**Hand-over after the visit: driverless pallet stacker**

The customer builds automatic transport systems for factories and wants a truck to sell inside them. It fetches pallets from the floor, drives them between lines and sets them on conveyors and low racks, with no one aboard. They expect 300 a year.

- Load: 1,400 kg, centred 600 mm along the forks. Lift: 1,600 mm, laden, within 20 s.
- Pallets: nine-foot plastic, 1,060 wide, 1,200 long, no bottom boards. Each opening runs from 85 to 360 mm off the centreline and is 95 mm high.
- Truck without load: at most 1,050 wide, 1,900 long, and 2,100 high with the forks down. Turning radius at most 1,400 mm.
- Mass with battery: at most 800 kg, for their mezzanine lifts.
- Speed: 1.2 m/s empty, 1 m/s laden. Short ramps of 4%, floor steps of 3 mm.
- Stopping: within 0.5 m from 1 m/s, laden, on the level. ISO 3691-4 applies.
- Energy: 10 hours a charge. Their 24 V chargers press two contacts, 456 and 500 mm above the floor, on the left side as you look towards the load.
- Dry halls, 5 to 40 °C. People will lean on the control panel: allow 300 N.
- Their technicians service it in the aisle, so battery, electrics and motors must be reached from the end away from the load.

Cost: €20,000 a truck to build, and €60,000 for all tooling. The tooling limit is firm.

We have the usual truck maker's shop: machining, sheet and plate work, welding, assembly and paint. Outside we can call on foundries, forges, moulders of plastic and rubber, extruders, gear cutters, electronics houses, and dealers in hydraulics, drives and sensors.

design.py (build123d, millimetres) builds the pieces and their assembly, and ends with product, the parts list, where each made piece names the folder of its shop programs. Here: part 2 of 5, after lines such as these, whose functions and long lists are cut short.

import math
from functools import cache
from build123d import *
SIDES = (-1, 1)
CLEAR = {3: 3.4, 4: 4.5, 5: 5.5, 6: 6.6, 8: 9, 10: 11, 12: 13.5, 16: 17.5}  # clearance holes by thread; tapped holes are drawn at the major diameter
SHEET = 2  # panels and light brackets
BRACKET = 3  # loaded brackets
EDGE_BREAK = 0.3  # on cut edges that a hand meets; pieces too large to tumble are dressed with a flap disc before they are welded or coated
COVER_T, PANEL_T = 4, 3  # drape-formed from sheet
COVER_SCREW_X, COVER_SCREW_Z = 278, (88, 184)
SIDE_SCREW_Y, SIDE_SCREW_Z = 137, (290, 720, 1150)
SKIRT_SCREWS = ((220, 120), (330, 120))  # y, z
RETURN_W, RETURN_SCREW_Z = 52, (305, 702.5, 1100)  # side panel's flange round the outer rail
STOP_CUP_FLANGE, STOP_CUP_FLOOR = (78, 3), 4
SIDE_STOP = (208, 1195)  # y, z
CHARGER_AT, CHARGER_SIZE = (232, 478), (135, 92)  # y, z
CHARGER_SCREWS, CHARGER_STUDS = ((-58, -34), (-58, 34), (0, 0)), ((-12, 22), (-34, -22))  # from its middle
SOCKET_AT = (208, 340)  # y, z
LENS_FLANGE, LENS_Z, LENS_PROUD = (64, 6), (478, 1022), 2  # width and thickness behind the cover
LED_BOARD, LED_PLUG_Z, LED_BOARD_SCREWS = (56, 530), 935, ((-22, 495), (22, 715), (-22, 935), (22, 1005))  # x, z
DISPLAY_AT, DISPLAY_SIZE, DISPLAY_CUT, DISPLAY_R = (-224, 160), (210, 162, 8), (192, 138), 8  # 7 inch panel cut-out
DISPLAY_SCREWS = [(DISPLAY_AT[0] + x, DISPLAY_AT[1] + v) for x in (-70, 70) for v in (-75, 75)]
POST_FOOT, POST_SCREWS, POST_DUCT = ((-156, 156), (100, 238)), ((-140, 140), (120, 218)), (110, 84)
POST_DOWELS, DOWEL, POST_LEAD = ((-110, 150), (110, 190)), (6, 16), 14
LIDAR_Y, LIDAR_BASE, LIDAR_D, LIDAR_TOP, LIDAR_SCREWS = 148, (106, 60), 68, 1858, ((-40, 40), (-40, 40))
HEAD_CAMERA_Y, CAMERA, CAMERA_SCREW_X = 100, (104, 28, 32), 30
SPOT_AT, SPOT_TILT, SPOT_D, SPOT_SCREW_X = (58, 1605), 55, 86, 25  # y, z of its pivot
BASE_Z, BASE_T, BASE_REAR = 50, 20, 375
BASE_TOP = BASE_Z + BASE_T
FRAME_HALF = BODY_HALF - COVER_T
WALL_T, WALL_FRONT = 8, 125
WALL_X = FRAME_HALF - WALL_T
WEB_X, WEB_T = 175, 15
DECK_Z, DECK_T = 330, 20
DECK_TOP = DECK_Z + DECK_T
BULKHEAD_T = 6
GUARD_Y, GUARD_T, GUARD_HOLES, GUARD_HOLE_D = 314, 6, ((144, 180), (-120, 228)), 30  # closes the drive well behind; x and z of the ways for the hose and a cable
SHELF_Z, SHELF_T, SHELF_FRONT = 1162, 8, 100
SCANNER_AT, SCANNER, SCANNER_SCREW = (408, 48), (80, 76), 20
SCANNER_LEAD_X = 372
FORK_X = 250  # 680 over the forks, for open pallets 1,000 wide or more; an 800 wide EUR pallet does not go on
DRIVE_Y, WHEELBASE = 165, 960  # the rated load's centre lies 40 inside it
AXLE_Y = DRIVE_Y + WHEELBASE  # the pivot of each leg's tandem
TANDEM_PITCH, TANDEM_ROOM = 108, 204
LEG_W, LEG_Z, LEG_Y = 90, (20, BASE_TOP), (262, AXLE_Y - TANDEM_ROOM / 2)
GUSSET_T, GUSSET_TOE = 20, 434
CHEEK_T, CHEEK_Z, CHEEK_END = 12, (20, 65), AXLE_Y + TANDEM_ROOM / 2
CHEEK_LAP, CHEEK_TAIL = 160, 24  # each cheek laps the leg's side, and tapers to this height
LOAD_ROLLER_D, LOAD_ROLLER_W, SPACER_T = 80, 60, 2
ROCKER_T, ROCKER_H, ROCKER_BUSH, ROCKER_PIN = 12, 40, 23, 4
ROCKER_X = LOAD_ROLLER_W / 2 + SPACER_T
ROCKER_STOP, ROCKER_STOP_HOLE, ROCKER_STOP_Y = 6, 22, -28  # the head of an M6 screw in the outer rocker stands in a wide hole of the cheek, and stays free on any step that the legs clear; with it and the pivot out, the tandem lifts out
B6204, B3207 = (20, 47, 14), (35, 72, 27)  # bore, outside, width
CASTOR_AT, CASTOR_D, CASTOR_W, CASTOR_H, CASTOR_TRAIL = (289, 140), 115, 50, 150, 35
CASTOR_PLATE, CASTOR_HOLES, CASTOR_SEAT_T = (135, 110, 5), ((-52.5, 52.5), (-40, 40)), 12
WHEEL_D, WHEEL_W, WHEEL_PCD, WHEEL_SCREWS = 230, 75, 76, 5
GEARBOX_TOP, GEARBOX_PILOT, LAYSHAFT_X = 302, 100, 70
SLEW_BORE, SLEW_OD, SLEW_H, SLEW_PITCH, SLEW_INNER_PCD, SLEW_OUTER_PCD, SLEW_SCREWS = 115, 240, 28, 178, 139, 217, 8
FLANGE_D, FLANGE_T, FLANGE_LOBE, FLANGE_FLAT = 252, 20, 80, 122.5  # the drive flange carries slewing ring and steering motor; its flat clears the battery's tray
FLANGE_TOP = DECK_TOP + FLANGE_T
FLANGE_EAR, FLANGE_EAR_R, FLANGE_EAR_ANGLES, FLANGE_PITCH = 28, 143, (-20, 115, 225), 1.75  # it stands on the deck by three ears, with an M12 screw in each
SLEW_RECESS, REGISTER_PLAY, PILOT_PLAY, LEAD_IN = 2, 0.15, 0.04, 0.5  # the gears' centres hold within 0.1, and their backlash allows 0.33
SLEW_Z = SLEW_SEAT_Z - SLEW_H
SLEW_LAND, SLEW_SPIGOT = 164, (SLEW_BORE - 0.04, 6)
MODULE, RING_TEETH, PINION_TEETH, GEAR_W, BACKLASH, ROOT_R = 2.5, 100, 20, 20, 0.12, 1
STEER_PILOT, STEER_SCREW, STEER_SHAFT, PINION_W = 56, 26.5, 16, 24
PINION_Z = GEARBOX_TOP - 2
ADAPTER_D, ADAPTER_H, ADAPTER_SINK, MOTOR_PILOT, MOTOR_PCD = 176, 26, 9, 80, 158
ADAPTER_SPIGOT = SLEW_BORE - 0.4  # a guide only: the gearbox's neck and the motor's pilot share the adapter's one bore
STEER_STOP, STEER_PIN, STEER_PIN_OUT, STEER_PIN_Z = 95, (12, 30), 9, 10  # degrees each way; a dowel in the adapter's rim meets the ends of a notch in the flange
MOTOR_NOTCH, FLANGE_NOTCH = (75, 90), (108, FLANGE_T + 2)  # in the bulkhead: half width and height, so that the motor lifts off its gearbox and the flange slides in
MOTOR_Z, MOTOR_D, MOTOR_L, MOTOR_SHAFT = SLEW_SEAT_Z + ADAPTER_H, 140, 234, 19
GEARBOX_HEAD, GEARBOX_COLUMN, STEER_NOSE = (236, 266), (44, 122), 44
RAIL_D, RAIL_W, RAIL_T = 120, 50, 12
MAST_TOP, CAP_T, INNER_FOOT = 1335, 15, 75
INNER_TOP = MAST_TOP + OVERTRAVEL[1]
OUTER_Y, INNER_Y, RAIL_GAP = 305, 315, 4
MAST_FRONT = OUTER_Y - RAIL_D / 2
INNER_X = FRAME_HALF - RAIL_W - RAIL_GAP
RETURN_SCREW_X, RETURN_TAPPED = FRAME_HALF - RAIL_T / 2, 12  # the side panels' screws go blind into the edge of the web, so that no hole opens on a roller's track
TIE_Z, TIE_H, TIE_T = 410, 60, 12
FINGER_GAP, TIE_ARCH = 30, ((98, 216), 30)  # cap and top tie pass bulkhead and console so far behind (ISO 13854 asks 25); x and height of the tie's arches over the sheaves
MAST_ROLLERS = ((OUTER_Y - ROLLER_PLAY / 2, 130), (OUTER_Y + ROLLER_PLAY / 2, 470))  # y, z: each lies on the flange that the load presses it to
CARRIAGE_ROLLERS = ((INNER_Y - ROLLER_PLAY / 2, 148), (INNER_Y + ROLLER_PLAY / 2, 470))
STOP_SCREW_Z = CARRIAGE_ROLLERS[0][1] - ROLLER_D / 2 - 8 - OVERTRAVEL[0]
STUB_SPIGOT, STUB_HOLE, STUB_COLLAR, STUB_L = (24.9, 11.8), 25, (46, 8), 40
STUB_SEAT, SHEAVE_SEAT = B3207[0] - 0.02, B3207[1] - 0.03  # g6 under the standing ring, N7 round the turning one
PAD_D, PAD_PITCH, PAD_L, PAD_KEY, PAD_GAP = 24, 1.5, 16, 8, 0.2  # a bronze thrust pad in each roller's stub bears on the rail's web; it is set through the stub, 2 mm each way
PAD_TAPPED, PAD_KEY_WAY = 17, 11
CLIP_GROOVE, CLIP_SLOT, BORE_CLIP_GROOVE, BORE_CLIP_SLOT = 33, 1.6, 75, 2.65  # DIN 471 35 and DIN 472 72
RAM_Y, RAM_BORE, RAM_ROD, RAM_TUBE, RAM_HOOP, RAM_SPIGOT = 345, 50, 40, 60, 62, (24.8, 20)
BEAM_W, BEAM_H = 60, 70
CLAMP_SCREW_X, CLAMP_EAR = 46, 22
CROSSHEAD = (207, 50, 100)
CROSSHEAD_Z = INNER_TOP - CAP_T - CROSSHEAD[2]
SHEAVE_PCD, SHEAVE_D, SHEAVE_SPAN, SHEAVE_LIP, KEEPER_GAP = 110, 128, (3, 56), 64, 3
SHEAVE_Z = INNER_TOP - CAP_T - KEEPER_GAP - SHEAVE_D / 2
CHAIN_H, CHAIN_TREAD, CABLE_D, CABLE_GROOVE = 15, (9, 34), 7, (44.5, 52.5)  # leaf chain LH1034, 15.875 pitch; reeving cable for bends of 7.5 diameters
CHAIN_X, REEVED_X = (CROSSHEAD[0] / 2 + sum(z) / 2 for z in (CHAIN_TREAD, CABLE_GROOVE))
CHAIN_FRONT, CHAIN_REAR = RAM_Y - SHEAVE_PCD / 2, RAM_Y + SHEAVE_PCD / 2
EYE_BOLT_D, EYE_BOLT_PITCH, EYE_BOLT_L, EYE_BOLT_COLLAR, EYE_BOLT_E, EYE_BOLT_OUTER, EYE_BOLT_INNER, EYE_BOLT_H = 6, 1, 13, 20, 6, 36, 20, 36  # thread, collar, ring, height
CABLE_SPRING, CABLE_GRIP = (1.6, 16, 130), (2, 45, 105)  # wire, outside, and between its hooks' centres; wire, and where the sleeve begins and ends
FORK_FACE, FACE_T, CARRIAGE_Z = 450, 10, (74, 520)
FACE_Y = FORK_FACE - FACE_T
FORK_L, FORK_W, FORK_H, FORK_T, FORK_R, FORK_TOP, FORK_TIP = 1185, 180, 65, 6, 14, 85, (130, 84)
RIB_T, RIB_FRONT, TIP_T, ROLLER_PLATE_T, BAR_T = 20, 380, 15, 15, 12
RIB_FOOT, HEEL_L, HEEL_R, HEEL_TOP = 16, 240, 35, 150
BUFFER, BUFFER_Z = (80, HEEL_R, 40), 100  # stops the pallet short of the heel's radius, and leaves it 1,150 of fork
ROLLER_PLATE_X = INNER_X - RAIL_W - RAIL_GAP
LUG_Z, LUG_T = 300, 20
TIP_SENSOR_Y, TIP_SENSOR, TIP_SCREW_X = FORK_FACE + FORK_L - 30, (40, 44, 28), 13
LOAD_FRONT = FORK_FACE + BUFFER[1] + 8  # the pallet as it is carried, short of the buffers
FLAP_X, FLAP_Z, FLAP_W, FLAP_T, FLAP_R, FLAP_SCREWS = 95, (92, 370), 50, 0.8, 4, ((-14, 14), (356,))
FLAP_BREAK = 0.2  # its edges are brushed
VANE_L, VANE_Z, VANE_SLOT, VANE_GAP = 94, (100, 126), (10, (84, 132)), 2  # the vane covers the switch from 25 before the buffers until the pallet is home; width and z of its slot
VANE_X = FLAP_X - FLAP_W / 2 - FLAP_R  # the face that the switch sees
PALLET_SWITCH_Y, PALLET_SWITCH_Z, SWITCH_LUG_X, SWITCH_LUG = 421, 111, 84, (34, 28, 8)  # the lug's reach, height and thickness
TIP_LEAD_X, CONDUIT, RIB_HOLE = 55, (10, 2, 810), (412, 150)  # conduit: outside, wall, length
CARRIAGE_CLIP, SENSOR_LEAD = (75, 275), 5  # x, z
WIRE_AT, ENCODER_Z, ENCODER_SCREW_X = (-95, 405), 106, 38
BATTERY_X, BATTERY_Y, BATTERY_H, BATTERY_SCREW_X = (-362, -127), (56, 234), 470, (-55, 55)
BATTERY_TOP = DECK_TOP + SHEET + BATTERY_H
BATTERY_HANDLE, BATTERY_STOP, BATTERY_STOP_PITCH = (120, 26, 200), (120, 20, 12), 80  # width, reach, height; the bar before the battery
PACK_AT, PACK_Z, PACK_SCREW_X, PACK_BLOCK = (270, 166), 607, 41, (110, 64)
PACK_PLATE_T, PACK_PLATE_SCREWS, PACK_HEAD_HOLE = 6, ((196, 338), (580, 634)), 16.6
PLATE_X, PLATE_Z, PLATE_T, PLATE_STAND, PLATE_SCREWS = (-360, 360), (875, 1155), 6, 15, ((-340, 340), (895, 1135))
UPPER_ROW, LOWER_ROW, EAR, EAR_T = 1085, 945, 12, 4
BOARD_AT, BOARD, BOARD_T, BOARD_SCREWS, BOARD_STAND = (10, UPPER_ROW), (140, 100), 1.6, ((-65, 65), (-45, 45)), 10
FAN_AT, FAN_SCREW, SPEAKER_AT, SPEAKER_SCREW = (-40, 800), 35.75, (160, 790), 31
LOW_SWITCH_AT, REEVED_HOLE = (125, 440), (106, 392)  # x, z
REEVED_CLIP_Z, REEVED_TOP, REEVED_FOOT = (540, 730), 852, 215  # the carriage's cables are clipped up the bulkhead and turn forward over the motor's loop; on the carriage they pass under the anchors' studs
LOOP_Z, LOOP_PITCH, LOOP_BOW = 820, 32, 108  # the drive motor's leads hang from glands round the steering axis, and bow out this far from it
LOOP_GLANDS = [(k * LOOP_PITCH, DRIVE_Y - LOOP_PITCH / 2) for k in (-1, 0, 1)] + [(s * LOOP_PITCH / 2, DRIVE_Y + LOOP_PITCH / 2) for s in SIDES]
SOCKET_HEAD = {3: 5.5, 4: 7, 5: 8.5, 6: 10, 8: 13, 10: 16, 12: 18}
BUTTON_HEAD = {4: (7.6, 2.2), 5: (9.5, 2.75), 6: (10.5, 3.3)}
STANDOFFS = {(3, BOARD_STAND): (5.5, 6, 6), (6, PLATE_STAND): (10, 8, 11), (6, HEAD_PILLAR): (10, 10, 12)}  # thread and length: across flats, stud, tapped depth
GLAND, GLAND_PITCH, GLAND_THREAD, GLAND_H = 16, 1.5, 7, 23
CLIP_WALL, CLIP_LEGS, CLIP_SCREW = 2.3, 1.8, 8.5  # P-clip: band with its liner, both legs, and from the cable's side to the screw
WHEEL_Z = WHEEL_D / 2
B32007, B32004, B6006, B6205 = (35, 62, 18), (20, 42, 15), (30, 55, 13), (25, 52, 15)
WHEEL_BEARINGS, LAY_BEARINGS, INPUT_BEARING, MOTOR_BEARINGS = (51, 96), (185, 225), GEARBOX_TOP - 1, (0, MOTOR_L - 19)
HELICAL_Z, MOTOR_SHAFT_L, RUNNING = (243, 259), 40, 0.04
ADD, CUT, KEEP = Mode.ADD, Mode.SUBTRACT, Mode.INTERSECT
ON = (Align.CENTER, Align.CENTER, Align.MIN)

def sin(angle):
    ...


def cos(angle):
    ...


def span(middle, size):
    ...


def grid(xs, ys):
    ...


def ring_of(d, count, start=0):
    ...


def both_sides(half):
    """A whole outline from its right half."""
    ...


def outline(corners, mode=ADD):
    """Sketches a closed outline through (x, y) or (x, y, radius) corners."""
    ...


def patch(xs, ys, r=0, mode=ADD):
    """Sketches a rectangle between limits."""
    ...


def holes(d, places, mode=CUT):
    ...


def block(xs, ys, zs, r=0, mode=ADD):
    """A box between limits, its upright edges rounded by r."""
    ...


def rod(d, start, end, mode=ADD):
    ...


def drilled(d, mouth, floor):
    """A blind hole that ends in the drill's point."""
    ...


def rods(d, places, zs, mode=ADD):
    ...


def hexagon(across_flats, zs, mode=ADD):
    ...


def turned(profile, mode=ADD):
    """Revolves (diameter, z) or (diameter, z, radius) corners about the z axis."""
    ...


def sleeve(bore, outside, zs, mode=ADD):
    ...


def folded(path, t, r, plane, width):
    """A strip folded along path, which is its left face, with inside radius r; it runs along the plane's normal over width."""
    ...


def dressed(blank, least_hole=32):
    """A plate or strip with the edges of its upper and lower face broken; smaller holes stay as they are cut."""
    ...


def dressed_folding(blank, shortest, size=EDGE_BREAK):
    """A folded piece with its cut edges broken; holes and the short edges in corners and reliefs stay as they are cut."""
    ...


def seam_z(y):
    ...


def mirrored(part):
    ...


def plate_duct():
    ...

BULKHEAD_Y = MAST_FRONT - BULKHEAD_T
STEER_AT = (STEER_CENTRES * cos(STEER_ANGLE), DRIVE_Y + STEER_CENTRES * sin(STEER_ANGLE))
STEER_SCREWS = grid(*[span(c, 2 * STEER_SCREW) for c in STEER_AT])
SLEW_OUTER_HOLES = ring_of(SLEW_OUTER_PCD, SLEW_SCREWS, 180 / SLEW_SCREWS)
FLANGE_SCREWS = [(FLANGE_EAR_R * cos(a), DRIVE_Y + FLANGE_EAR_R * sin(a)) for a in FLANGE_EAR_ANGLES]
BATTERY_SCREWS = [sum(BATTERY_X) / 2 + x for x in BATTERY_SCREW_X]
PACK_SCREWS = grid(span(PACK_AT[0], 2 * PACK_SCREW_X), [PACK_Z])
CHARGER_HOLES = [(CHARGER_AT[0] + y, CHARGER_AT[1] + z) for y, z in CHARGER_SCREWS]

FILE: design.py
def flange_blank():
    """As the laser leaves it. The adapter turns in its large hole."""
    apex, far = DRIVE_Y + STEER_PIN[0] / 2 / sin(STEER_STOP), SLEW_OD
    with BuildPart() as flange:
        with BuildSketch(mode=Mode.PRIVATE) as sweep:
            holes(ADAPTER_D + 2 * STEER_PIN_OUT + 4, [(0, DRIVE_Y)], ADD)
            outline([(0, apex), *both_sides([(far * sin(STEER_STOP), apex - far * cos(STEER_STOP)), (far, apex + far)])], CUT)
            holes(ADAPTER_D + 4, [(0, DRIVE_Y)], ADD)
        with BuildSketch() as plate:
            holes(FLANGE_D, [(0, DRIVE_Y)], ADD)
            patch(*[span(c, FLANGE_LOBE) for c in STEER_AT], 8)
            with Locations(*[Pos(0, DRIVE_Y) * Rot(0, 0, a) * Pos(FLANGE_EAR_R - FLANGE_EAR, 0) for a in FLANGE_EAR_ANGLES]):
                SlotCenterToCenter(2 * FLANGE_EAR, FLANGE_EAR)
            patch((-FLANGE_D, -FLANGE_FLAT), span(DRIVE_Y, FLANGE_D), mode=CUT)
            add(sweep.sketch, mode=CUT)
            holes(CLEAR[12], FLANGE_SCREWS)
            holes(CLEAR[8], [(x, DRIVE_Y + y) for x, y in SLEW_OUTER_HOLES])
            holes(STEER_PILOT - 3, [STEER_AT])
            holes(6, STEER_SCREWS)
        extrude(plate.sketch, FLANGE_T)
    return flange.part


def make_drive_flange():
    """The ring's seat and register and the steering motor's bore are milled in one set-up; nothing is welded to it, and three ears can't warp it."""
    register = SLEW_OD + REGISTER_PLAY
    with BuildPart() as flange:
        add(flange_blank())
        with Locations((0, DRIVE_Y)):
            Cylinder(register / 2, SLEW_RECESS, align=ON, mode=CUT)
            Cone(register / 2 + LEAD_IN, register / 2, LEAD_IN, align=ON, mode=CUT)
        rods(STEER_PILOT + PILOT_PLAY, [STEER_AT], (0, FLANGE_T), CUT)
    return flange.part


@cache
def make_side_wall():
    with BuildPart() as wall:
        with BuildSketch():
            outline([(WALL_FRONT, BASE_TOP), (MAST_FRONT, BASE_TOP), (MAST_FRONT, MAST_TOP), (WALL_FRONT, seam_z(WALL_FRONT) - 12)])
            holes(5, [*grid([SIDE_SCREW_Y], SIDE_SCREW_Z), SKIRT_SCREWS[0], *CHARGER_HOLES])
            holes(52, [SIDE_STOP])
            holes(40, [SOCKET_AT])
            holes(22, [(CHARGER_AT[0] + y, CHARGER_AT[1] + z) for y, z in CHARGER_STUDS])
        extrude(amount=WALL_T)
    return wall.part


def grille(at, size):
    for k in range(-2, 3):
        with Locations((at[0], at[1] + 13 * k)):
            SlotOverall(2 * math.sqrt((size / 2) ** 2 - (13 * k) ** 2), 7, mode=CUT)


def make_bulkhead():
    with BuildPart() as bulkhead:
        with BuildSketch():
            (x0, z0), (x1, z1) = MOTOR_NOTCH, FLANGE_NOTCH
            outline(both_sides([(x0, DECK_TOP + z0, 12), (x0, DECK_TOP + z1), (x1, DECK_TOP + z1, 4), (x1, DECK_TOP), (WALL_X, DECK_TOP), (WALL_X, MAST_TOP)]))
            holes(6, [*grid(*PLATE_SCREWS), *grid(*PACK_PLATE_SCREWS), *grid(BATTERY_SCREWS, [BATTERY_TOP + 26])])
            holes(PACK_HEAD_HOLE, PACK_SCREWS)
            holes(12, [LOW_SWITCH_AT])
            holes(GLAND, [(s * REEVED_HOLE[0], REEVED_HOLE[1]) for s in SIDES])
            holes(5, grid(span(0, 2 * (REEVED_HOLE[0] - CABLE_D / 2 - CLIP_SCREW)), REEVED_CLIP_Z))
            for at, screw in ((FAN_AT, FAN_SCREW), (SPEAKER_AT, SPEAKER_SCREW)):
                holes(4, grid(span(at[0], 2 * screw), span(at[1], 2 * screw)))
                grille(at, 2 * screw)
        extrude(amount=BULKHEAD_T)
    return bulkhead.part


def make_drive_guard():
    with BuildPart() as guard:
        with BuildSketch():
            patch(span(0, 2 * WEB_X), (BASE_TOP, DECK_Z))
            holes(GUARD_HOLE_D, GUARD_HOLES)
        extrude(amount=GUARD_T)
    return guard.part


def make_loop_arm():
    """It reaches out from the bulkhead beside the fan, and holds the top of the drive motor's slack loop over the steering axis."""
    (left, right), (front, rear), root = span(0, 2 * LOOP_PITCH + 36), span(DRIVE_Y, LOOP_PITCH + 36), span(FAN_AT[0] + 80, 60)
    with BuildPart() as arm:
        with BuildSketch():
            outline([(left, front, 12), (right, front, 12), (root[1], rear), (root[1], BULKHEAD_Y), (root[0], BULKHEAD_Y), (root[0], rear, 20), (left, rear, 12)])
            holes(GLAND, LOOP_GLANDS)
        extrude(amount=BULKHEAD_T)
    return arm.part


def make_pack_plate():
    """It is screwed to the power pack on the bench; those screws' heads then hang it in the bulkhead, and it is fixed from the front."""
    (x0, x1), (z0, z1) = PACK_PLATE_SCREWS
    with BuildPart() as plate:
        with BuildSketch():
            patch((x0 - 11, x1 + 11), (z0 - 11, z1 + 11), 6)
            holes(CLEAR[10], PACK_SCREWS)
            holes(CLEAR[6], grid(*PACK_PLATE_SCREWS))
        extrude(amount=PACK_PLATE_T)
    return plate.part


def make_shelf():
    """It carries the post, and its front edge backs the cover on both sides of the stop button."""
    notch = STOP_CUP_FLANGE[0] / 2 + 6
    with BuildPart() as shelf:
        with BuildSketch():
            outline(both_sides([(notch, SHELF_FRONT - 20, 15), (notch, COVER_T + 1), (160, 9), (WALL_X, 36, 58), (WALL_X, BULKHEAD_Y)]))
            plate_duct()
            holes(8, grid(*POST_SCREWS))
            holes(DOWEL[0] - 0.02, POST_DOWELS)
            for s in SIDES:
                patch((s * 185, s * 335), (122, 200), 15, CUT)
                patch((s * 130, s * 335), span(SHELF_FRONT - 25, 40), 12, CUT)  # for the console's leads
        extrude(amount=SHELF_T)
    return shelf.part


@cache
def make_cover_post():
    with BuildPart() as post:
        with BuildSketch():
            patch(span(0, 24), (BASE_TOP, COVER_SCREW_Z[1] + 12))
            holes(5, grid([0], COVER_SCREW_Z))
        extrude(amount=WALL_T)
    return post.part


@cache
def make_castor_seat():
    with BuildPart() as seat:
        with BuildSketch():
            patch((WEB_X + WEB_T - CASTOR_AT[0], WALL_X - CASTOR_AT[0]), span(0, CASTOR_PLATE[1] + 10))
            holes(10, grid(*CASTOR_HOLES))
            holes(5, [(SCANNER_LEAD_X - 3 - CLIP_SCREW - CASTOR_AT[0], 0)])
        extrude(amount=CASTOR_SEAT_T)
    return seat.part


@cache
def make_castor_shim():
    """It comes out once the drive tyre has worn by its thickness."""
    with BuildPart() as shim:
        with BuildSketch():
            RectangleRounded(*CASTOR_PLATE[:2], 10)
            holes(CLEAR[10], grid(*CASTOR_HOLES))
        extrude(amount=SHEET)
    return shim.part


def make_ram_beam():
    with BuildPart() as beam:
        block(span(0, 2 * WEB_X), span(0, BEAM_W), (0, BEAM_H))
        rod(CLEAR[10], (0, 0, 0), (0, 0, BEAM_H), CUT)
        drilled(STUB_HOLE, (0, 0, BEAM_H), (0, 0, BEAM_H - RAM_SPIGOT[1] - 1))
        for x in span(WIRE_AT[0], 2 * ENCODER_SCREW_X):
            rod(5, (x, BEAM_W / 2, ENCODER_Z - BASE_TOP), (x, BEAM_W / 2 - 12, ENCODER_Z - BASE_TOP), CUT)
    return beam.part


def make_ram_clamp():
    """A hoop with play, so that the ram lines up with the crosshead."""
    with BuildPart() as clamp:
        with BuildSketch():
            outline(both_sides([(CLAMP_SCREW_X + 12, 0), (CLAMP_SCREW_X + 12, CLAMP_EAR), (CLAMP_SCREW_X - 9, CLAMP_EAR), (RAM_TUBE / 2 - 6, RAM_TUBE / 2 + 12, 20)]))
            Circle(RAM_HOOP / 2, mode=CUT)
        extrude(amount=DECK_T)
        for s in SIDES:
            rod(CLEAR[6], (s * CLAMP_SCREW_X, 0, DECK_T / 2), (s * CLAMP_SCREW_X, CLAMP_EAR, DECK_T / 2), CUT)
    return clamp.part


def make_battery_tray():
    """It is open at the front, so that the battery slides out."""
    (x0, x1), y1 = (BATTERY_X[0] - SHEET, BATTERY_X[1] + SHEET), BATTERY_Y[1] + SHEET
    with BuildPart() as tray:
        block(BATTERY_X, BATTERY_Y, (0, SHEET))
        folded([(x0, 24), (x0, SHEET), (x1, SHEET), (x1, 24)], SHEET, SHEET, Plane.XZ, (-BATTERY_Y[0] - 4, -BATTERY_Y[1] + 4))
        folded([(BATTERY_Y[0], SHEET), (y1, SHEET), (y1, 24)], SHEET, SHEET, Plane.YZ, (BATTERY_X[0] + 4, BATTERY_X[1] - 4))
        rods(14, grid(span(sum(BATTERY_X) / 2, 160), span(sum(BATTERY_Y) / 2, 110)), (0, SHEET), CUT)  # for plug welds
    return tray.part


def make_battery_stop():
    length, width, t = BATTERY_STOP
    with BuildPart() as bar:
        block(span(0, length), span(0, width), (0, t))
        rods(CLEAR[6], grid(span(0, BATTERY_STOP_PITCH), [0]), (0, t), CUT)
    return bar.part


def make_battery_clamp():
    with BuildPart() as clamp:
        folded([(BULKHEAD_Y, BATTERY_TOP + 38), (BULKHEAD_Y, BATTERY_TOP), (BULKHEAD_Y - 52, BATTERY_TOP)], BRACKET, BRACKET, Plane.YZ, (BATTERY_SCREWS[0] - 15, BATTERY_SCREWS[1] + 15))
        for x in BATTERY_SCREWS:
            rod(CLEAR[6], (x, BULKHEAD_Y - 38, BATTERY_TOP), (x, BULKHEAD_Y - 38, BATTERY_TOP + BRACKET), CUT)
            rod(CLEAR[6], (x, BULKHEAD_Y, BATTERY_TOP + 26), (x, BULKHEAD_Y - BRACKET, BATTERY_TOP + 26), CUT)
    return clamp.part


# ---------------------------------------------------------------- legs

AXLE_D, AXLE_L, ROLLER_AXLE_L = B6204[0] - 0.04, LEG_W + 2 * CHEEK_T, 2 * (ROCKER_X + ROCKER_T)


@cache
def make_leg():
    with BuildPart() as leg:
        block(span(0, LEG_W), LEG_Y, LEG_Z)
        chamfer(leg.faces().filter_by(Plane.XZ).edges(), EDGE_BREAK)
    return leg.part


@cache
def make_leg_gusset():
    """It stands on the leg's root and takes the load's moment up into the drive deck."""
    with BuildPart() as gusset:
        with BuildSketch():
            outline([(MAST_FRONT, BASE_TOP), (GUSSET_TOE, BASE_TOP), (GUSSET_TOE, BASE_TOP + 4), (BASE_REAR, BASE_TOP + 30, 80), (RAM_Y, DECK_Z), (MAST_FRONT, DECK_Z)])
        extrude(amount=GUSSET_T)
    return gusset.part


def leg_cheek_blank():
    """Drawn about the tandem's pivot. Fillet welds of 6 run round its tail, where the taper leaves them a land, and up the leg's end; they bear about 25 MPa under the rated load, and the plate 92."""
    low, high = (z - LOAD_ROLLER_D / 2 for z in CHEEK_Z)
    root, end = LEG_Y[1] - AXLE_Y, CHEEK_END - AXLE_Y
    tail = [(root - CHEEK_LAP, z, 8) for z in span(sum(LEG_Z) / 2 - LOAD_ROLLER_D / 2, CHEEK_TAIL)]
    with BuildPart() as cheek:
        with BuildSketch():
            outline([tail[0], (root, low, 200), (end - 24, low, 20), (end, 0), (end, high), (root, high, 200), tail[1]])
            holes(B6204[0], [(0, 0)])
            holes(ROCKER_STOP_HOLE, [(ROCKER_STOP_Y, 0)])
        extrude(amount=CHEEK_T)
        rod(5, (0, low, CHEEK_T / 2), (0, high, CHEEK_T / 2), CUT)  # for the spring pin
    return cheek.part


@cache
def make_leg_cheek():
    return dressed(leg_cheek_blank(), B6204[0])


@cache
def make_leg_nose():
    with BuildPart() as nose:
        with BuildSketch():
            outline(both_sides([(AXLE_L / 2, 0), (AXLE_L / 2, 8), (AXLE_L / 4, 42, 15)]))
        extrude(amount=BASE_T)
    return nose.part


@cache
def make_load_axle():
    with BuildPart() as axle:
        Cylinder(AXLE_D / 2, AXLE_L)
        chamfer(axle.edges().filter_by(GeomType.CIRCLE), 1)
        rod(5, (0, -AXLE_D, (LEG_W + CHEEK_T) / 2), (0, AXLE_D, (LEG_W + CHEEK_T) / 2), CUT)
    return axle.part


@cache
def make_roller_axle():
    with BuildPart() as axle:
        Cylinder(AXLE_D / 2, ROLLER_AXLE_L)
        chamfer(axle.edges().filter_by(GeomType.CIRCLE), 1)
        for z in span(0, ROLLER_AXLE_L - ROCKER_T):
            rod(ROCKER_PIN, (0, -AXLE_D, z), (0, AXLE_D, z), CUT)
    return axle.part


@cache
def make_rocker():
    """Two of them carry a leg's two rollers and share its load between them; drawn about the pivot."""
    with BuildPart() as rocker:
        with BuildSketch():
            RectangleRounded(TANDEM_PITCH + ROCKER_H, ROCKER_H, 15)
            holes(ROCKER_BUSH - 0.02, [(0, 0)])
            holes(B6204[0], grid(span(0, TANDEM_PITCH), [0]))
            holes(ROCKER_STOP, [(ROCKER_STOP_Y, 0)])
        extrude(amount=ROCKER_T)
        for x in span(0, TANDEM_PITCH):
            rod(ROCKER_PIN, (x, -ROCKER_H / 2, ROCKER_T / 2), (x, ROCKER_H / 2, ROCKER_T / 2), CUT)
    return rocker.part


@cache
def make_roller_spacer():
    with BuildPart() as spacer:
        with BuildSketch():
            Circle(14.25)
            Circle(B6204[0] / 2 + 0.2, mode=CUT)
        extrude(amount=SPACER_T)
    return spacer.part


# ---------------------------------------------------------------- mast


def channel(length):
    """The web's back lies on y = 0, the flanges point to +y."""
    block(span(0, RAIL_D), (0, RAIL_W), (0, length))
    block(span(0, RAIL_D - 2 * RAIL_T), (RAIL_T, RAIL_W), (0, length), mode=CUT)


@cache
def make_outer_rail():
    """Its holes are alike from both ends, so that it serves on either side."""
    with BuildPart() as rail:
        channel(MAST_TOP - BASE_TOP)
        for z in RETURN_SCREW_Z:
            rod(5, (RAIL_D / 2, FRAME_HALF - RETURN_SCREW_X, z - BASE_TOP), (RAIL_D / 2 - RETURN_TAPPED, FRAME_HALF - RETURN_SCREW_X, z - BASE_TOP), CUT)
        y, high = SKIRT_SCREWS[1]
        for z in (high - BASE_TOP, MAST_TOP - high):
            rod(5, (y - OUTER_Y, 0, z), (y - OUTER_Y, RAIL_T, z), CUT)
    return rail.part


@cache
def make_right_inner_rail():
    with BuildPart() as rail:
        channel(INNER_TOP - CAP_T - INNER_FOOT)
        with BuildSketch(Plane.XZ):
            holes(STUB_HOLE, [(y - INNER_Y, z - INNER_FOOT) for y, z in MAST_ROLLERS], ADD)
            holes(10, [(CARRIAGE_ROLLERS[0][0] - INNER_Y, STOP_SCREW_Z - INNER_FOOT)], ADD)
        extrude(amount=-RAIL_T, mode=CUT)
    return rail.part


def make_left_inner_rail():
    return mirrored(make_right_inner_rail())


def mast_cap_blank():
    """It passes close over the sheaves' rims, and keeps chains and cables in their grooves. It is flush with the rails, and cut back between them, so that no edge closes on a finger."""
    (front, rear), inner = span(INNER_Y, RAIL_D), INNER_X - RAIL_W
    with BuildPart() as cap:
        with BuildSketch():
            outline(both_sides([(inner, MAST_FRONT + FINGER_GAP, 4), (inner, front), (INNER_X, front, 4), (INNER_X, rear, 4)]))
        extrude(amount=CAP_T)
    return cap.part


def make_mast_cap():
    return dressed(mast_cap_blank())


def make_top_tie():
    """It stiffens the cap under its front edge, welded from behind, and ends short of the carriage's roller plates."""
    half, ((x0, x1), high) = ROLLER_PLATE_X - ROLLER_PLATE_T - 6, TIE_ARCH
    with BuildPart() as tie:
        with BuildSketch():
            outline(both_sides([(x0, 0, 6), (x0, high, 8), (x1, high, 8), (x1, 0, 6), (half, 0, 6), (half, TIE_H)]))
        extrude(amount=TIE_T)
    return tie.part


def make_mast_tie():
    with BuildPart() as tie:
        block(span(0, 2 * (INNER_X - RAIL_W)), (0, TIE_H), (0, TIE_T))
    return tie.part


def make_crosshead():
    length, width, height = CROSSHEAD
    with BuildPart() as crosshead:
        block(span(0, length), span(0, width), (0, height))
        drilled(STUB_HOLE, (0, 0, 0), (0, 0, RAM_SPIGOT[1] + 2))
        rod(8, (0, -width / 2, RAM_SPIGOT[1] / 2), (0, width / 2, RAM_SPIGOT[1] / 2), CUT)  # for the spring pin
        for s in SIDES:
            drilled(STUB_HOLE, (s * length / 2, 0, SHEAVE_Z - CROSSHEAD_Z), (s * (length / 2 - STUB_SPIGOT[1] - 2), 0, SHEAVE_Z - CROSSHEAD_Z))
    return crosshead.part


STUB_CLIP_Z = STUB_COLLAR[1] + B3207[2]


@cache
def make_roller_stub():
    """Its collar stands on z = 0."""
    (spigot, sunk), (collar, high), seat = STUB_SPIGOT, STUB_COLLAR, STUB_SEAT
    with BuildPart() as stub:
        turned([(0, -sunk), (spigot - 2, -sunk), (spigot, 1 - sunk), (spigot, 0), (collar, 0), (collar, high), (seat, high), (seat, STUB_CLIP_Z), (CLIP_GROOVE, STUB_CLIP_Z),
                (CLIP_GROOVE, STUB_CLIP_Z + CLIP_SLOT), (seat, STUB_CLIP_Z + CLIP_SLOT), (seat, STUB_L - 0.6), (seat - 1.2, STUB_L), (0, STUB_L)])
        rods(PAD_D, [(0, 0)], (STUB_L - PAD_TAPPED, STUB_L), CUT)
        rods(PAD_KEY_WAY, [(0, 0)], (-sunk, STUB_L), CUT)
    return stub.part


@cache
def make_thrust_pad():
    """Its face lies on z = 0. It is threaded all along, set with a hexagon key, and locked with threadlocker."""
    with BuildPart() as pad:
        turned([(0, -PAD_L), (PAD_D, -PAD_L), (PAD_D, -1), (PAD_D - 2, 0), (0, 0)])
        hexagon(PAD_KEY, (-PAD_L, 0), CUT)
    return pad.part


@cache
def make_sheave():
    """A tread for the leaf chain and a groove for a cable, in the stub's coordinates."""
    (z0, z1), bore = SHEAVE_SPAN, SHEAVE_SEAT
    with BuildPart() as sheave:
        turned([(SHEAVE_LIP, z0), (SHEAVE_D, z0), (SHEAVE_D, z1), (bore + 2, z1), (bore, z1 - 1), (bore, STUB_COLLAR[1]), (SHEAVE_LIP, STUB_COLLAR[1])])
        for root, outside, (a, b) in ((SHEAVE_PCD - CHAIN_H, SHEAVE_D, CHAIN_TREAD), (SHEAVE_PCD - CABLE_D, SHEAVE_D, CABLE_GROOVE), (bore, BORE_CLIP_GROOVE, (STUB_CLIP_Z, STUB_CLIP_Z + BORE_CLIP_SLOT))):
            turned([(root, a), (outside, a), (outside, b), (root, b)], CUT)
        chamfer(sheave.edges().filter_by(GeomType.CIRCLE).group_by(SortBy.RADIUS)[-1], EDGE_BREAK)
    return sheave.part


# ---------------------------------------------------------------- carriage and forks

RIB_X = FORK_W / 2 - FORK_T  # a rib's outer face from the fork's middle
FORK_END, FORK_UNDER = FORK_FACE + FORK_L, FORK_TOP - FORK_T
RIB_TOP = FORK_UNDER - FORK_R - 1
# name: x, z, width, height, depth; each looks through the face plate or lies behind it
CARRIAGE_UNITS = {"Pallet camera": (0, 128, 96, 36, 32), "RFID reader": (0, 236, 82, 82, 36.5), "Junction box": (0, 400, 150, 50, 26)}


def ear_holes(x, z, w, h, _):
    return [(x - w / 2 + 10, z + h / 2 + EAR / 2), (x + w / 2 - 10, z - h / 2 - EAR / 2)]

def face_plate_blank():
    half = FORK_X + FORK_W / 2
    with BuildPart() as plate:
        with BuildSketch():
            outline(both_sides([(half, CARRIAGE_Z[0]), (half, CARRIAGE_Z[1], 10)]))
            for s in SIDES:
                patch(span(s * FORK_X, 2 * (RIB_X - RIB_T)), (CARRIAGE_Z[0] - 1, FORK_UNDER), mode=CUT)  # over the leg and the tip sensor's lead
                for side in SIDES:
                    patch(span(s * FORK_X + side * (RIB_X - RIB_T / 2), RIB_T + 0.6), (CARRIAGE_Z[0] - 1, HEEL_TOP), mode=CUT)
            for name in ("Pallet camera", "RFID reader"):
                x, z, w, h, _ = CARRIAGE_UNITS[name]
                patch(span(x, w - 10), span(z, h - 10), 5, CUT)
            holes(4, [*[p for unit in CARRIAGE_UNITS.values() for p in ear_holes(*unit)], *[(FLAP_X + x, z) for x, z in grid(*FLAP_SCREWS)]])
            patch(span(VANE_X - FLAP_T / 2, VANE_SLOT[0]), VANE_SLOT[1], 3, CUT)
            holes(5, [(s * (CARRIAGE_CLIP[0] + SENSOR_LEAD / 2 + CLIP_SCREW), CARRIAGE_CLIP[1]) for s in SIDES])
        extrude(amount=FACE_T)
    return plate.part


def make_face_plate():
    return dressed(face_plate_blank())


@cache
def make_roller_plate():
    with BuildPart() as plate:
        with BuildSketch():
            outline([(INNER_Y - 35, FORK_TOP, 10), (FACE_Y, FORK_TOP), (FACE_Y, CARRIAGE_Z[1] - BAR_T), (RIB_FRONT - 8, CARRIAGE_Z[1] - BAR_T, 12), (RIB_FRONT - 32, CARRIAGE_Z[1]), (INNER_Y - 35, CARRIAGE_Z[1], 10)])
            holes(STUB_HOLE, CARRIAGE_ROLLERS)
        extrude(amount=ROLLER_PLATE_T)
    return plate.part


def carriage_bar_blank():
    outer, inner = FORK_X + RIB_X + 4, FORK_X - RIB_X - 2
    with BuildPart() as bar:
        with BuildSketch():
            outline(both_sides([(inner, CHAIN_REAR + 14, 6), (inner, RIB_FRONT, 4), (outer, RIB_FRONT, 8), (outer, FACE_Y)]))
        extrude(amount=BAR_T)
    return bar.part


def make_carriage_bar():
    return dressed(carriage_bar_blank())


@cache
def make_chain_lug():
    with BuildPart() as lug:
        with BuildSketch():
            outline([(-WIRE_AT[0] - 14, FACE_Y), (-WIRE_AT[0] - 14, RIB_FRONT, 16), (FORK_X - RIB_X, RIB_FRONT), (FORK_X - RIB_X, FACE_Y)])
            holes(CLEAR[16], [(CHAIN_X, CHAIN_REAR)])
            holes(GLAND, [(REEVED_X, CHAIN_REAR)])
            holes(5, [(-WIRE_AT[0], WIRE_AT[1])])
        extrude(amount=LUG_T)
    return lug.part


def fork_rib_blank():
    """At the heel it rises through the fork's corner and the face plate, in one radius."""
    heel = FORK_FACE + HEEL_L - 1
    with BuildPart() as rib:
        with BuildSketch():
            outline([(RIB_FRONT, RIB_FOOT, 15), (heel, RIB_FOOT), (FORK_END - 350, FORK_TOP - FORK_H + 8), (FORK_END - 200, RIB_TOP - 16), (FORK_END - 200, RIB_TOP), (heel, RIB_TOP), (heel, FORK_TOP),
                     (FORK_FACE, FORK_TOP, HEEL_R), (FORK_FACE, HEEL_TOP), (FACE_Y, HEEL_TOP), (FACE_Y, CARRIAGE_Z[1] - BAR_T), (RIB_FRONT, CARRIAGE_Z[1] - BAR_T)])
            holes(18, [RIB_HOLE])
        extrude(amount=RIB_T)
    return rib.part


@cache
def make_fork_rib():
    return dressed(fork_rib_blank())


def fork_tip(start):
    half, (length, width) = FORK_W / 2 - FORK_T - FORK_R, FORK_TIP
    return both_sides([(half, start), (half, FORK_END - length + 12), (width / 2, FORK_END, 20)])


def fork_blank():
    low = FORK_TOP - FORK_H
    with BuildPart() as fork:
        folded([(-FORK_W / 2, low), (-FORK_W / 2, FORK_TOP), (FORK_W / 2, FORK_TOP), (FORK_W / 2, low)], FORK_T, FORK_R, Plane.XZ, (-FORK_FACE, FORK_TIP[0] - FORK_END))
        with BuildSketch(Plane.XY.offset(FORK_UNDER)):
            outline(fork_tip(FORK_END - FORK_TIP[0]))
        extrude(amount=FORK_T)
        with BuildSketch(Plane.YZ):
            outline([(FORK_END - FORK_TIP[0] - 110, low), (FORK_END - FORK_TIP[0], low), (FORK_END - FORK_TIP[0], low + 18)])
        extrude(amount=FORK_W, both=True, mode=CUT)
        for s in SIDES:
            block((s * (RIB_X - RIB_T), s * FORK_W), (FORK_FACE, FORK_FACE + HEEL_L), (RIB_TOP, FORK_TOP), mode=CUT)
        block(span(0, LOAD_ROLLER_W + 10), span(AXLE_Y, TANDEM_PITCH + LOAD_ROLLER_D), (FORK_UNDER, FORK_TOP), 12, CUT)  # the load rollers stand up into it
        rods(4, grid(span(0, 2 * TIP_SCREW_X), [TIP_SENSOR_Y]), (FORK_UNDER, FORK_TOP), CUT)
    return fork.part


@cache
def make_fork():
    return dressed_folding(fork_blank(), FORK_R)


@cache
def make_fork_tip():
    """It tapers from the point to the fork's full width, stiffens the tip, and guards the sensor in its notch."""
    (length, width), shank = FORK_TIP, RIB_X - RIB_T - 6
    with BuildPart() as tip:
        with BuildSketch():
            outline(both_sides([(shank, FORK_END - length - 50), (shank, FORK_END - length + 1), (FORK_W / 2, FORK_END - length + 1), (FORK_W / 2, FORK_END - length + 8), (width / 2, FORK_END - 2, 8)]))
            patch(span(0, TIP_SENSOR[0] + 4), (TIP_SENSOR_Y - TIP_SENSOR[1] / 2 - 4, FORK_END + 10), 4, CUT)
        extrude(amount=TIP_T)
    return tip.part


@cache
def make_pallet_buffer():
    with BuildPart() as buffer:
        block(span(0, BUFFER[0]), (0, BUFFER[1]), (0, BUFFER[2]))
    return buffer.part


@cache
def make_fork_conduit():
    """It keeps the tip sensor's lead up in the fork, clear of leg and pallet."""
    d, wall, length = CONDUIT
    with BuildPart() as conduit:
        sleeve(d - 2 * wall, d, (0, length))
    return conduit.part


def flap_strips():
    """A leaf, drawn as the pallet presses it. Its vane reaches through the face plate and slides across the switch's face, so that the gap stays the same."""
    (low, high), back, side = FLAP_Z, LOAD_FRONT - FLAP_T, VANE_X - FLAP_X
    with BuildPart() as leaf:
        folded([(back, low), (back, low + 42), (FORK_FACE, high - 32), (FORK_FACE, high)], FLAP_T, FLAP_R, Plane.YZ, span(0, FLAP_W))
        for x, z in grid(*FLAP_SCREWS):
            rod(CLEAR[4], (x, FORK_FACE, z), (x, FORK_FACE + FLAP_T, z), CUT)
    with BuildPart() as vane:
        folded([(0, back), (side, back), (side, LOAD_FRONT - VANE_L)], FLAP_T, FLAP_R, Plane.XY, VANE_Z)
    return [leaf.part, vane.part]


def pallet_flap_blank():
    with BuildPart() as flap:
        add(flap_strips())
    return flap.part


def make_pallet_flap():
    with BuildPart() as flap:
        add([dressed_folding(strip, FLAP_R, FLAP_BREAK) for strip in flap_strips()])
    return flap.part


def make_switch_lug():
    """It holds the pallet switch behind the face plate; drawn about the switch."""
    (reach, high, t), root = SWITCH_LUG, FACE_Y - PALLET_SWITCH_Y
    with BuildPart() as lug:
        with BuildSketch():
            outline([(root, -high / 2), (root, high / 2), (root - reach, high / 2, 8), (root - reach, -high / 2, 8)])
            holes(12, [(0, 0)])
        extrude(amount=t)
    return lug.part


# ---------------------------------------------------------------- steering gear


def gear_teeth(teeth):
    """Sketches 20 degree involute teeth, the first on the x axis."""
    pitch = MODULE * teeth / 2
    base, root, tip = pitch * cos(20), pitch - 1.25 * MODULE, pitch + MODULE
    involute = lambda r: math.degrees(math.sqrt((r / base) ** 2 - 1) - math.acos(base / r))
    half = lambda r: 90 / teeth - math.degrees(BACKLASH / 2 / pitch) + involute(pitch) - involute(max(r, base))
    at = lambda r, angle: Vector(r * cos(angle), r * sin(angle))
    radii = [max(base, root) + (tip - max(base, root)) * k / 5 for k in range(6)]
    edges = [Edge.make_three_point_arc(at(tip, -half(tip)), at(tip, 0), at(tip, half(tip)))]
    for s in SIDES:
        edges.append(Edge.make_spline([at(r, s * half(r)) for r in radii]))
        if base > root:
            edges.append(Edge.make_line(at(root, s * half(root)), at(base, s * half(base))))
        edges.append(Edge.make_three_point_arc(at(root, s * half(root)), at(root, s * (half(root) + 180 / teeth) / 2), at(root, s * 180 / teeth)))
    sector = Face(Wire(edges + [Edge.make_line((0, 0), at(root, s * 180 / teeth)) for s in SIDES]))
    sector = sector.fillet_2d(ROOT_R, [v for v in sector.vertices() for s in SIDES if (Vector(v) - at(root, s * half(root))).length < 0.01])
    tooth = [e for e in sector.edges() if (e @ 0.5).length > root - 0.01]
    face = Face(Wire([e.rotate(Axis.Z, 360 * k / teeth) for k in range(teeth) for e in tooth]))
    add(face if face.normal_at().Z > 0 else -face)


SLEW_INNER_HOLES, MOTOR_HOLES = ring_of(SLEW_INNER_PCD, SLEW_SCREWS, 180 / SLEW_SCREWS), ring_of(MOTOR_PCD, 4, 45)
STEER_PIN_FOOT = ADAPTER_D / 2 + STEER_PIN_OUT - STEER_PIN[1]
RING_H = SLEW_Z - GEARBOX_TOP


def make_ring_gear():
    spigot, high = SLEW_SPIGOT
    with BuildPart() as gear:
        with BuildSketch():
            gear_teeth(RING_TEETH)
        extrude(amount=GEAR_W)
        turned([(0, GEAR_W), (SLEW_LAND, GEAR_W), (SLEW_LAND, RING_H), (spigot, RING_H), (spigot, RING_H + high - 1), (spigot - 2, RING_H + high), (0, RING_H + high)])
        turned([(0, 0), (GEARBOX_PILOT + 2, 0), (GEARBOX_PILOT, 1), (GEARBOX_PILOT, RING_H + high), (0, RING_H + high)], CUT)
        rods(CLEAR[8], SLEW_INNER_HOLES, (0, RING_H), CUT)
    return gear.part


PINION_KEYWAY = (5, STEER_SHAFT / 2 + 2.3)  # DIN 6885 for a 16 mm shaft


def make_steering_pinion():
    with BuildPart() as pinion:
        with BuildSketch():
            gear_teeth(PINION_TEETH)
        extrude(amount=PINION_W)
        turned([(0, 0), (STEER_SHAFT, 0), (STEER_SHAFT, PINION_W - 0.5), (STEER_SHAFT + 1, PINION_W), (0, PINION_W)], CUT)
        block((0, PINION_KEYWAY[1]), span(0, PINION_KEYWAY[0]), (0, PINION_W), mode=CUT)
    return pinion.part


def make_motor_adapter():
    """It lies on the slewing ring at z = 0."""
    spigot, deep = ADAPTER_SPIGOT, SLEW_SPIGOT[1]
    with BuildPart() as adapter:
        turned([(MOTOR_PILOT, -deep), (spigot - 2, -deep), (spigot, 1 - deep), (spigot, 0), (SLEW_LAND, 0), (SLEW_LAND, 2), (ADAPTER_D, 2), (ADAPTER_D, ADAPTER_H), (MOTOR_PILOT + 2, ADAPTER_H), (MOTOR_PILOT, ADAPTER_H - 1)])
        with Locations(*[(x, y, ADAPTER_H) for x, y in SLEW_INNER_HOLES]):
            CounterBoreHole(CLEAR[8] / 2, 7, ADAPTER_SINK)
        rods(8, MOTOR_HOLES, (0, ADAPTER_H), CUT)
        drilled(STEER_PIN[0] - 0.02, (0, -ADAPTER_D / 2, STEER_PIN_Z), (0, 1 - STEER_PIN_FOOT, STEER_PIN_Z))
    return adapter.part


# ---------------------------------------------------------------- electrical plate and boards

# name: x, z, width, height, depth
PLATE_UNITS = {"Main controller": (-235, UPPER_ROW, 190, 110, 62), "Ethernet switch": (-100, UPPER_ROW, 56, 110, 62), "Safety controller": (140, UPPER_ROW, 90, 110, 62), "Converter": (262, UPPER_ROW, 110, 100, 45),
               "Fuse block": (-229, LOWER_ROW, 66, 100, 45), "Negative bar": (-95, LOWER_ROW, 36, 106, 30), "Traction drive": (20, LOWER_ROW, 160, 110, 55), "Steering drive": (165, LOWER_ROW, 90, 110, 45),
               "Pump drive": (275, LOWER_ROW, 100, 110, 55), "Supply buffer": (338, 1058, 30, 80, 62)}
CONTACTOR, CONTACTOR_X = (60, 96, 62), {"charge": -298, "main": -160}
PLATE_Y = BULKHEAD_Y - PLATE_STAND - PLATE_T
UNIT_SCREWS = [p for unit in [*PLATE_UNITS.values(), *[(x, LOWER_ROW, *CONTACTOR) for x in CONTACTOR_X.values()]] for p in ear_holes(*unit)]
BOARD_HOLES = [(BOARD_AT[0] + x, BOARD_AT[1] + z) for x, z in grid(*BOARD_SCREWS)]


def make_electrical_plate():
    with BuildPart() as plate:
        with BuildSketch():
            patch(PLATE_X, PLATE_Z, 8)
            holes(CLEAR[6], grid(*PLATE_SCREWS))
            holes(4, UNIT_SCREWS)
            holes(3, BOARD_HOLES)
        extrude(amount=PLATE_T)
    return plate.part


def make_io_board():
    with BuildPart() as board:
        with BuildSketch():
            Rectangle(*BOARD)
            holes(3.2, grid(*BOARD_SCREWS))
        extrude(amount=BOARD_T)
    return board.part


LED_BOARD_Z = sum(LENS_Z) / 2


def make_led_board():
    with BuildPart() as board:
        with BuildSketch():
            Rectangle(*LED_BOARD)
            holes(3.2, [(x, z - LED_BOARD_Z) for x, z in LED_BOARD_SCREWS])
        extrude(amount=BOARD_T)
    return board.part


# ---------------------------------------------------------------- standard parts

CENTRE = [(0, 0)]


@cache
def make_screw(name):
    """ISO 4762, ISO 7380, or ISO 4017 M10."""
    standard, size = name.split(" M")
    d, length = map(int, size.split("x"))
    with BuildPart() as screw:
        turned([(0, -length), (d - 0.8, -length), (d, 0.4 - length), (d, 0), (0, 0)])
        if standard == "ISO4017":
            hexagon(16, (0, 6.4))
        elif standard == "ISO4762":
            turned([(0, 0), (SOCKET_HEAD[d], 0), (SOCKET_HEAD[d], 0.9 * d), (SOCKET_HEAD[d] - d / 5, d), (0, d)])
            hexagon(0.8 * d, (d / 2, d), CUT)
        else:
            head, high = BUTTON_HEAD[d]
            turned([(0, 0), (head, 0), (head, 0.15 * high), (0.8 * head, 0.65 * high), (0.45 * head, high), (0, high)])
            hexagon(0.6 * d, (0.4 * high, high), CUT)
    return screw.part


@cache
def make_nut(d, across_flats, high):
    with BuildPart() as nut:
        hexagon(across_flats, (0, high))
        rods(d, CENTRE, (0, high), CUT)
    return nut.part


@cache
def make_ring(bore, outside, z0, z1):
    """A bearing's ring, a washer or a seal."""
    with BuildPart() as ring:
        sleeve(bore, outside, (z0, z1))
    return ring.part


@cache
def make_grommet(hole, t):
    """It grips a wall that lies between z = 0 and z = t."""
    bore, lip = 0.8 * hole, 1.25 * hole
    with BuildPart() as grommet:
        turned([(bore, -2), (lip, -2, 1), (lip, 0), (hole, 0), (hole, t), (lip, t), (lip, t + 2, 1), (bore, t + 2)])
    return grommet.part


@cache
def make_cable_gland():
    """M16 x 1.5; its hexagon lies on z = 0."""
    with BuildPart() as gland:
        turned([(0, -GLAND_THREAD), (GLAND, -GLAND_THREAD), (GLAND, 0), (18, 0), (18, GLAND_H, 3.5), (0, GLAND_H)])
        hexagon(19, (0, 5.5))
        hexagon(19, (6.5, 15))
        rods(10, CENTRE, (-GLAND_THREAD, GLAND_H), CUT)
    return gland.part


@cache
def make_p_clip(d):
    """It lies on z = 0; the cable runs along y above x = 0, and the screw is at +x."""
    middle, screw = d / 2 + CLIP_WALL, d / 2 + CLIP_SCREW
    with BuildPart() as clip:
        with BuildSketch(Plane.XZ):
            holes(2 * middle, [(0, middle)], ADD)
            patch((0, screw + 6), (0, CLIP_LEGS))
            holes(d, [(0, middle)])
        extrude(amount=6, both=True)
        rods(5.3, [(screw, 0)], (0, CLIP_LEGS), CUT)
    return clip.part


@cache
def make_dowel(d, length):
    with BuildPart() as dowel:
        Cylinder(d / 2, length, align=ON)
        chamfer(dowel.edges().filter_by(GeomType.CIRCLE), 0.6)
    return dowel.part


@cache
def make_eye_bolt():
    """Its collar stands on z = 0, and its ring lies in the xz plane."""
    wire = (EYE_BOLT_OUTER - EYE_BOLT_INNER) / 2
    middle = EYE_BOLT_H - EYE_BOLT_OUTER / 2
    with BuildPart() as bolt:
        Cylinder(EYE_BOLT_D / 2, EYE_BOLT_L, align=(Align.CENTER, Align.CENTER, Align.MAX))
        chamfer(bolt.faces().sort_by(Axis.Z)[0].edges(), EYE_BOLT_PITCH * 0.6)
        Cylinder(EYE_BOLT_COLLAR / 2, 0.45 * EYE_BOLT_E, align=ON)
        with Locations((0, 0, 0.45 * EYE_BOLT_E)):
            Cone(0.49 * EYE_BOLT_COLLAR, 0.28 * wire, 0.55 * EYE_BOLT_E, align=ON)
        with Locations(Location((0, 0, middle), (90, 0, 0))):
            Torus(EYE_BOLT_OUTER / 2 - wire / 2, wire / 2)
    return bolt.part


@cache
def make_cable_spring():
    """The lower hook's centre lies on z = 0; the hooks stand crossed."""
    wire, outside, length = CABLE_SPRING
    with BuildPart() as spring:
        sleeve(outside - 2 * wire, outside, (3, length - 3))
        for plane, z in ((Plane.XZ, 0), (Plane.YZ, length)):
            with BuildSketch(plane):
                holes(outside - 0.1, [(0, z)], ADD)
                holes(outside - 2 * wire, [(0, z)])
            extrude(amount=wire / 2, both=True)
    return spring.part


@cache
def make_cable_grip():
    """A mesh sleeve that closes on the cable; its loop bears at z = 0."""
    wire, foot, top = CABLE_GRIP
    with BuildPart() as grip:
        with BuildSketch(Plane.XZ):
            with Locations((0, top / 2)):
                SlotOverall(top + 2 * wire, CABLE_D + 1.8 * wire, rotation=90)
                SlotOverall(top, CABLE_D, rotation=90, mode=CUT)
            patch(span(0, 2 * CABLE_D), (foot + wire, 2 * top), mode=CUT)
        extrude(amount=wire / 2, both=True)
        sleeve(CABLE_D, CABLE_D + 2 * wire, (foot, top))
    return grip.part


@cache
def make_standoff(d, length):
    across_flats, stud, deep = STANDOFFS[d, length]
    with BuildPart() as standoff:
        hexagon(across_flats, (0, length))
        rods(d, CENTRE, (-stud, 0))
        rods(d, CENTRE, (length - deep, length), CUT)
    return standoff.part


@cache
def make_spring_pin(d, length):
    with BuildPart() as pin:
        sleeve(0.6 * d, d, span(0, length))
        block((0, d), span(0, 0.6), span(0, length), mode=CUT)
    return pin.part


def key_shape(size, length, floor, z, mode=ADD):
    """A DIN 6885 A key, or its seat, along the z axis with its underside at x = floor."""
    with BuildSketch(Plane.YZ.offset(floor)) as side:
        with Locations((0, z)):
            SlotOverall(length, size, rotation=90)
    extrude(side.sketch, size, mode=mode)


def make_key(size, length):
    with BuildPart() as key:
        key_shape(size, length, 0, 0)
    return key.part


@cache
def make_shaft_circlip():
    with BuildPart() as clip:
        with BuildSketch():
            holes(CLIP_GROOVE + 6.2, [(0, 0.8)], ADD)
            patch((-7.5, 7.5), (-21, -10))
            Circle(CLIP_GROOVE / 2, mode=CUT)
            patch((-2.5, 2.5), (-30, 0), mode=CUT)
            holes(2.5, grid((-5, 5), [-18.6]))
        extrude(amount=1.5)
    return clip.part


@cache
def make_bore_circlip():
    with BuildPart() as clip:
        with BuildSketch():
            Circle(BORE_CLIP_GROOVE / 2)
            holes(BORE_CLIP_GROOVE - 10.2, [(0, -1.3)])
            patch((-11, 11), (-35, -29))
            patch((-4.8, 4.8), (-40, 0), mode=CUT)
            holes(3, grid((-7.8, 7.8), [-32]))
        extrude(amount=2.5)
    return clip.part


# ---------------------------------------------------------------- bought units: their tapped holes


def upward(d, places, z, deep):
    return [(d, (x, y, z), (x, y, z + deep)) for x, y in places]


STEER_SHAFT_END, STEER_SHOULDER = PINION_Z + 0.5 - FLANGE_TOP, PINION_Z + PINION_W - FLANGE_TOP
WHEEL_HOLES, WHEEL_FACE, WHEEL_WEB = ring_of(WHEEL_PCD, WHEEL_SCREWS), 20, 12
PACK_BACK = BULKHEAD_Y - PACK_PLATE_T - PACK_AT[1]
TAPPED = {  # name: thread, mouth, floor
    "Gearbox case": upward(8, SLEW_INNER_HOLES, GEARBOX_TOP, -18),
    "Wheel shaft": upward(10, WHEEL_HOLES, WHEEL_FACE, 16),
    "Slewing outer ring": upward(8, SLEW_OUTER_HOLES, SLEW_H, -24),
    "Steering shaft": upward(6, CENTRE, STEER_SHAFT_END, 17),
    "Ram barrel": upward(10, CENTRE, -RAM_SPIGOT[1], 26),
    "Power pack": [(10, (x, PACK_BACK, 0), (x, PACK_BACK - 22, 0)) for x in span(0, 2 * PACK_SCREW_X)],
    "Battery": upward(6, grid(BATTERY_SCREW_X, [BULKHEAD_Y - 38 - sum(BATTERY_Y) / 2]), BATTERY_H, -12),
    "Scanner": upward(5, grid([0], span(0, 2 * SCANNER_SCREW)), 0, 12),
    "Lidar": upward(5, grid(*LIDAR_SCREWS), 0, 10),
    "Camera": upward(4, grid(span(0, 2 * CAMERA_SCREW_X), [0]), 0, 9),
    "Spot lamp": [(6, (s * (SPOT_D / 2 + 2), 0, 0), (s * (SPOT_D / 2 - 10), 0, 0)) for s in SIDES],
    "Display": upward(4, [(x - DISPLAY_AT[0], v - DISPLAY_AT[1]) for x, v in DISPLAY_SCREWS], 0, 7),
}


def tap(name):
    for d, mouth, floor in TAPPED[name]:
        rod(d, mouth, floor, CUT)


# ---------------------------------------------------------------- drive unit, about the steering axis


def make_gearbox_case():
    (x0, x1), (z0, z1) = GEARBOX_COLUMN, GEARBOX_HEAD
    axle = lambda d, a, b, mode=ADD: rod(d, (a, 0, WHEEL_Z), (b, 0, WHEEL_Z), mode)
    with BuildPart() as case:
        rods(172, CENTRE, (z0, GEARBOX_TOP))
        rods(128, [(LAYSHAFT_X, 0)], (z0, z1))
        rods(GEARBOX_PILOT - RUNNING, CENTRE, (GEARBOX_TOP, INPUT_BEARING + B6006[2]))
        rods(MOTOR_PILOT - RUNNING, CENTRE, (GEARBOX_TOP, MOTOR_Z - 8))  # the neck that centres the motor
        axle(150, x0, x1)
        fillet(case.edges().filter_by(GeomType.CIRCLE).filter_by(lambda e: abs(e.radius - 75) < 0.01).sort_by(Axis.X)[-1], 10)
        block((x0, x1), (-36, 36), (WHEEL_Z, z0), 12)
        axle(134, x0 + 10, x1 - 8, CUT)  # oil bath
        axle(76, x0, WHEEL_BEARINGS[0] + B32007[2])
        axle(76, WHEEL_BEARINGS[1], x1)
        axle(B32007[1], x0, x1 - 8, CUT)
        rods(B32004[1], [(LAYSHAFT_X, 0)], (170, HELICAL_Z[0]), CUT)
        rods(116, [(LAYSHAFT_X, 0)], (z0 + 6, z1 - 6), CUT)
        rods(36, CENTRE, (z0 + 6, INPUT_BEARING), CUT)
        rods(B6006[1], CENTRE, (INPUT_BEARING, MOTOR_Z), CUT)
        tap("Gearbox case")
    return case.part


def make_wheel_shaft():
    """With its flange and crown wheel; z runs along the axle from the wheel's middle."""
    d, crown = B32007[0] - RUNNING, LAYSHAFT_X + 11
    with BuildPart() as shaft:
        rods(45 - RUNNING, CENTRE, (WHEEL_FACE - WHEEL_WEB, WHEEL_FACE))
        rods(WHEEL_PCD + 20, CENTRE, (WHEEL_FACE, WHEEL_FACE + 16))
        rods(d, CENTRE, (WHEEL_FACE, WHEEL_BEARINGS[1] + B32007[2] - 1))
        rods(124, CENTRE, (crown, crown + 12))
        rods(46, CENTRE, (crown, WHEEL_BEARINGS[1] - 0.1))
        rods(46, CENTRE, (WHEEL_BEARINGS[0] + B32007[2] + 0.1, crown))
        tap("Wheel shaft")
    return shaft.part


def make_layshaft():
    with BuildPart() as shaft:
        rods(B32004[0] - RUNNING, CENTRE, (WHEEL_Z + 42, HELICAL_Z[0]))
        rods(110, CENTRE, HELICAL_Z)
    return shaft.part


def make_input_pinion():
    top = MOTOR_Z - 6
    with BuildPart() as pinion:
        rods(29, CENTRE, HELICAL_Z)
        rods(B6006[0] - RUNNING, CENTRE, (HELICAL_Z[1] + 2, top))
        rods(24, CENTRE, (HELICAL_Z[1], top))
        rods(34, CENTRE, (INPUT_BEARING + B6006[2] + 0.1, top))
        rods(34, CENTRE, (INPUT_BEARING - 1.6, INPUT_BEARING - 0.1))  # circlip
        rods(MOTOR_SHAFT + 0.06, CENTRE, (MOTOR_Z - MOTOR_SHAFT_L - 2, top), CUT)  # its play takes up that of the two pilots
        block((0, MOTOR_SHAFT / 2 + 2.8), span(0, 6), (MOTOR_Z - MOTOR_SHAFT_L, top), mode=CUT)
    return pinion.part
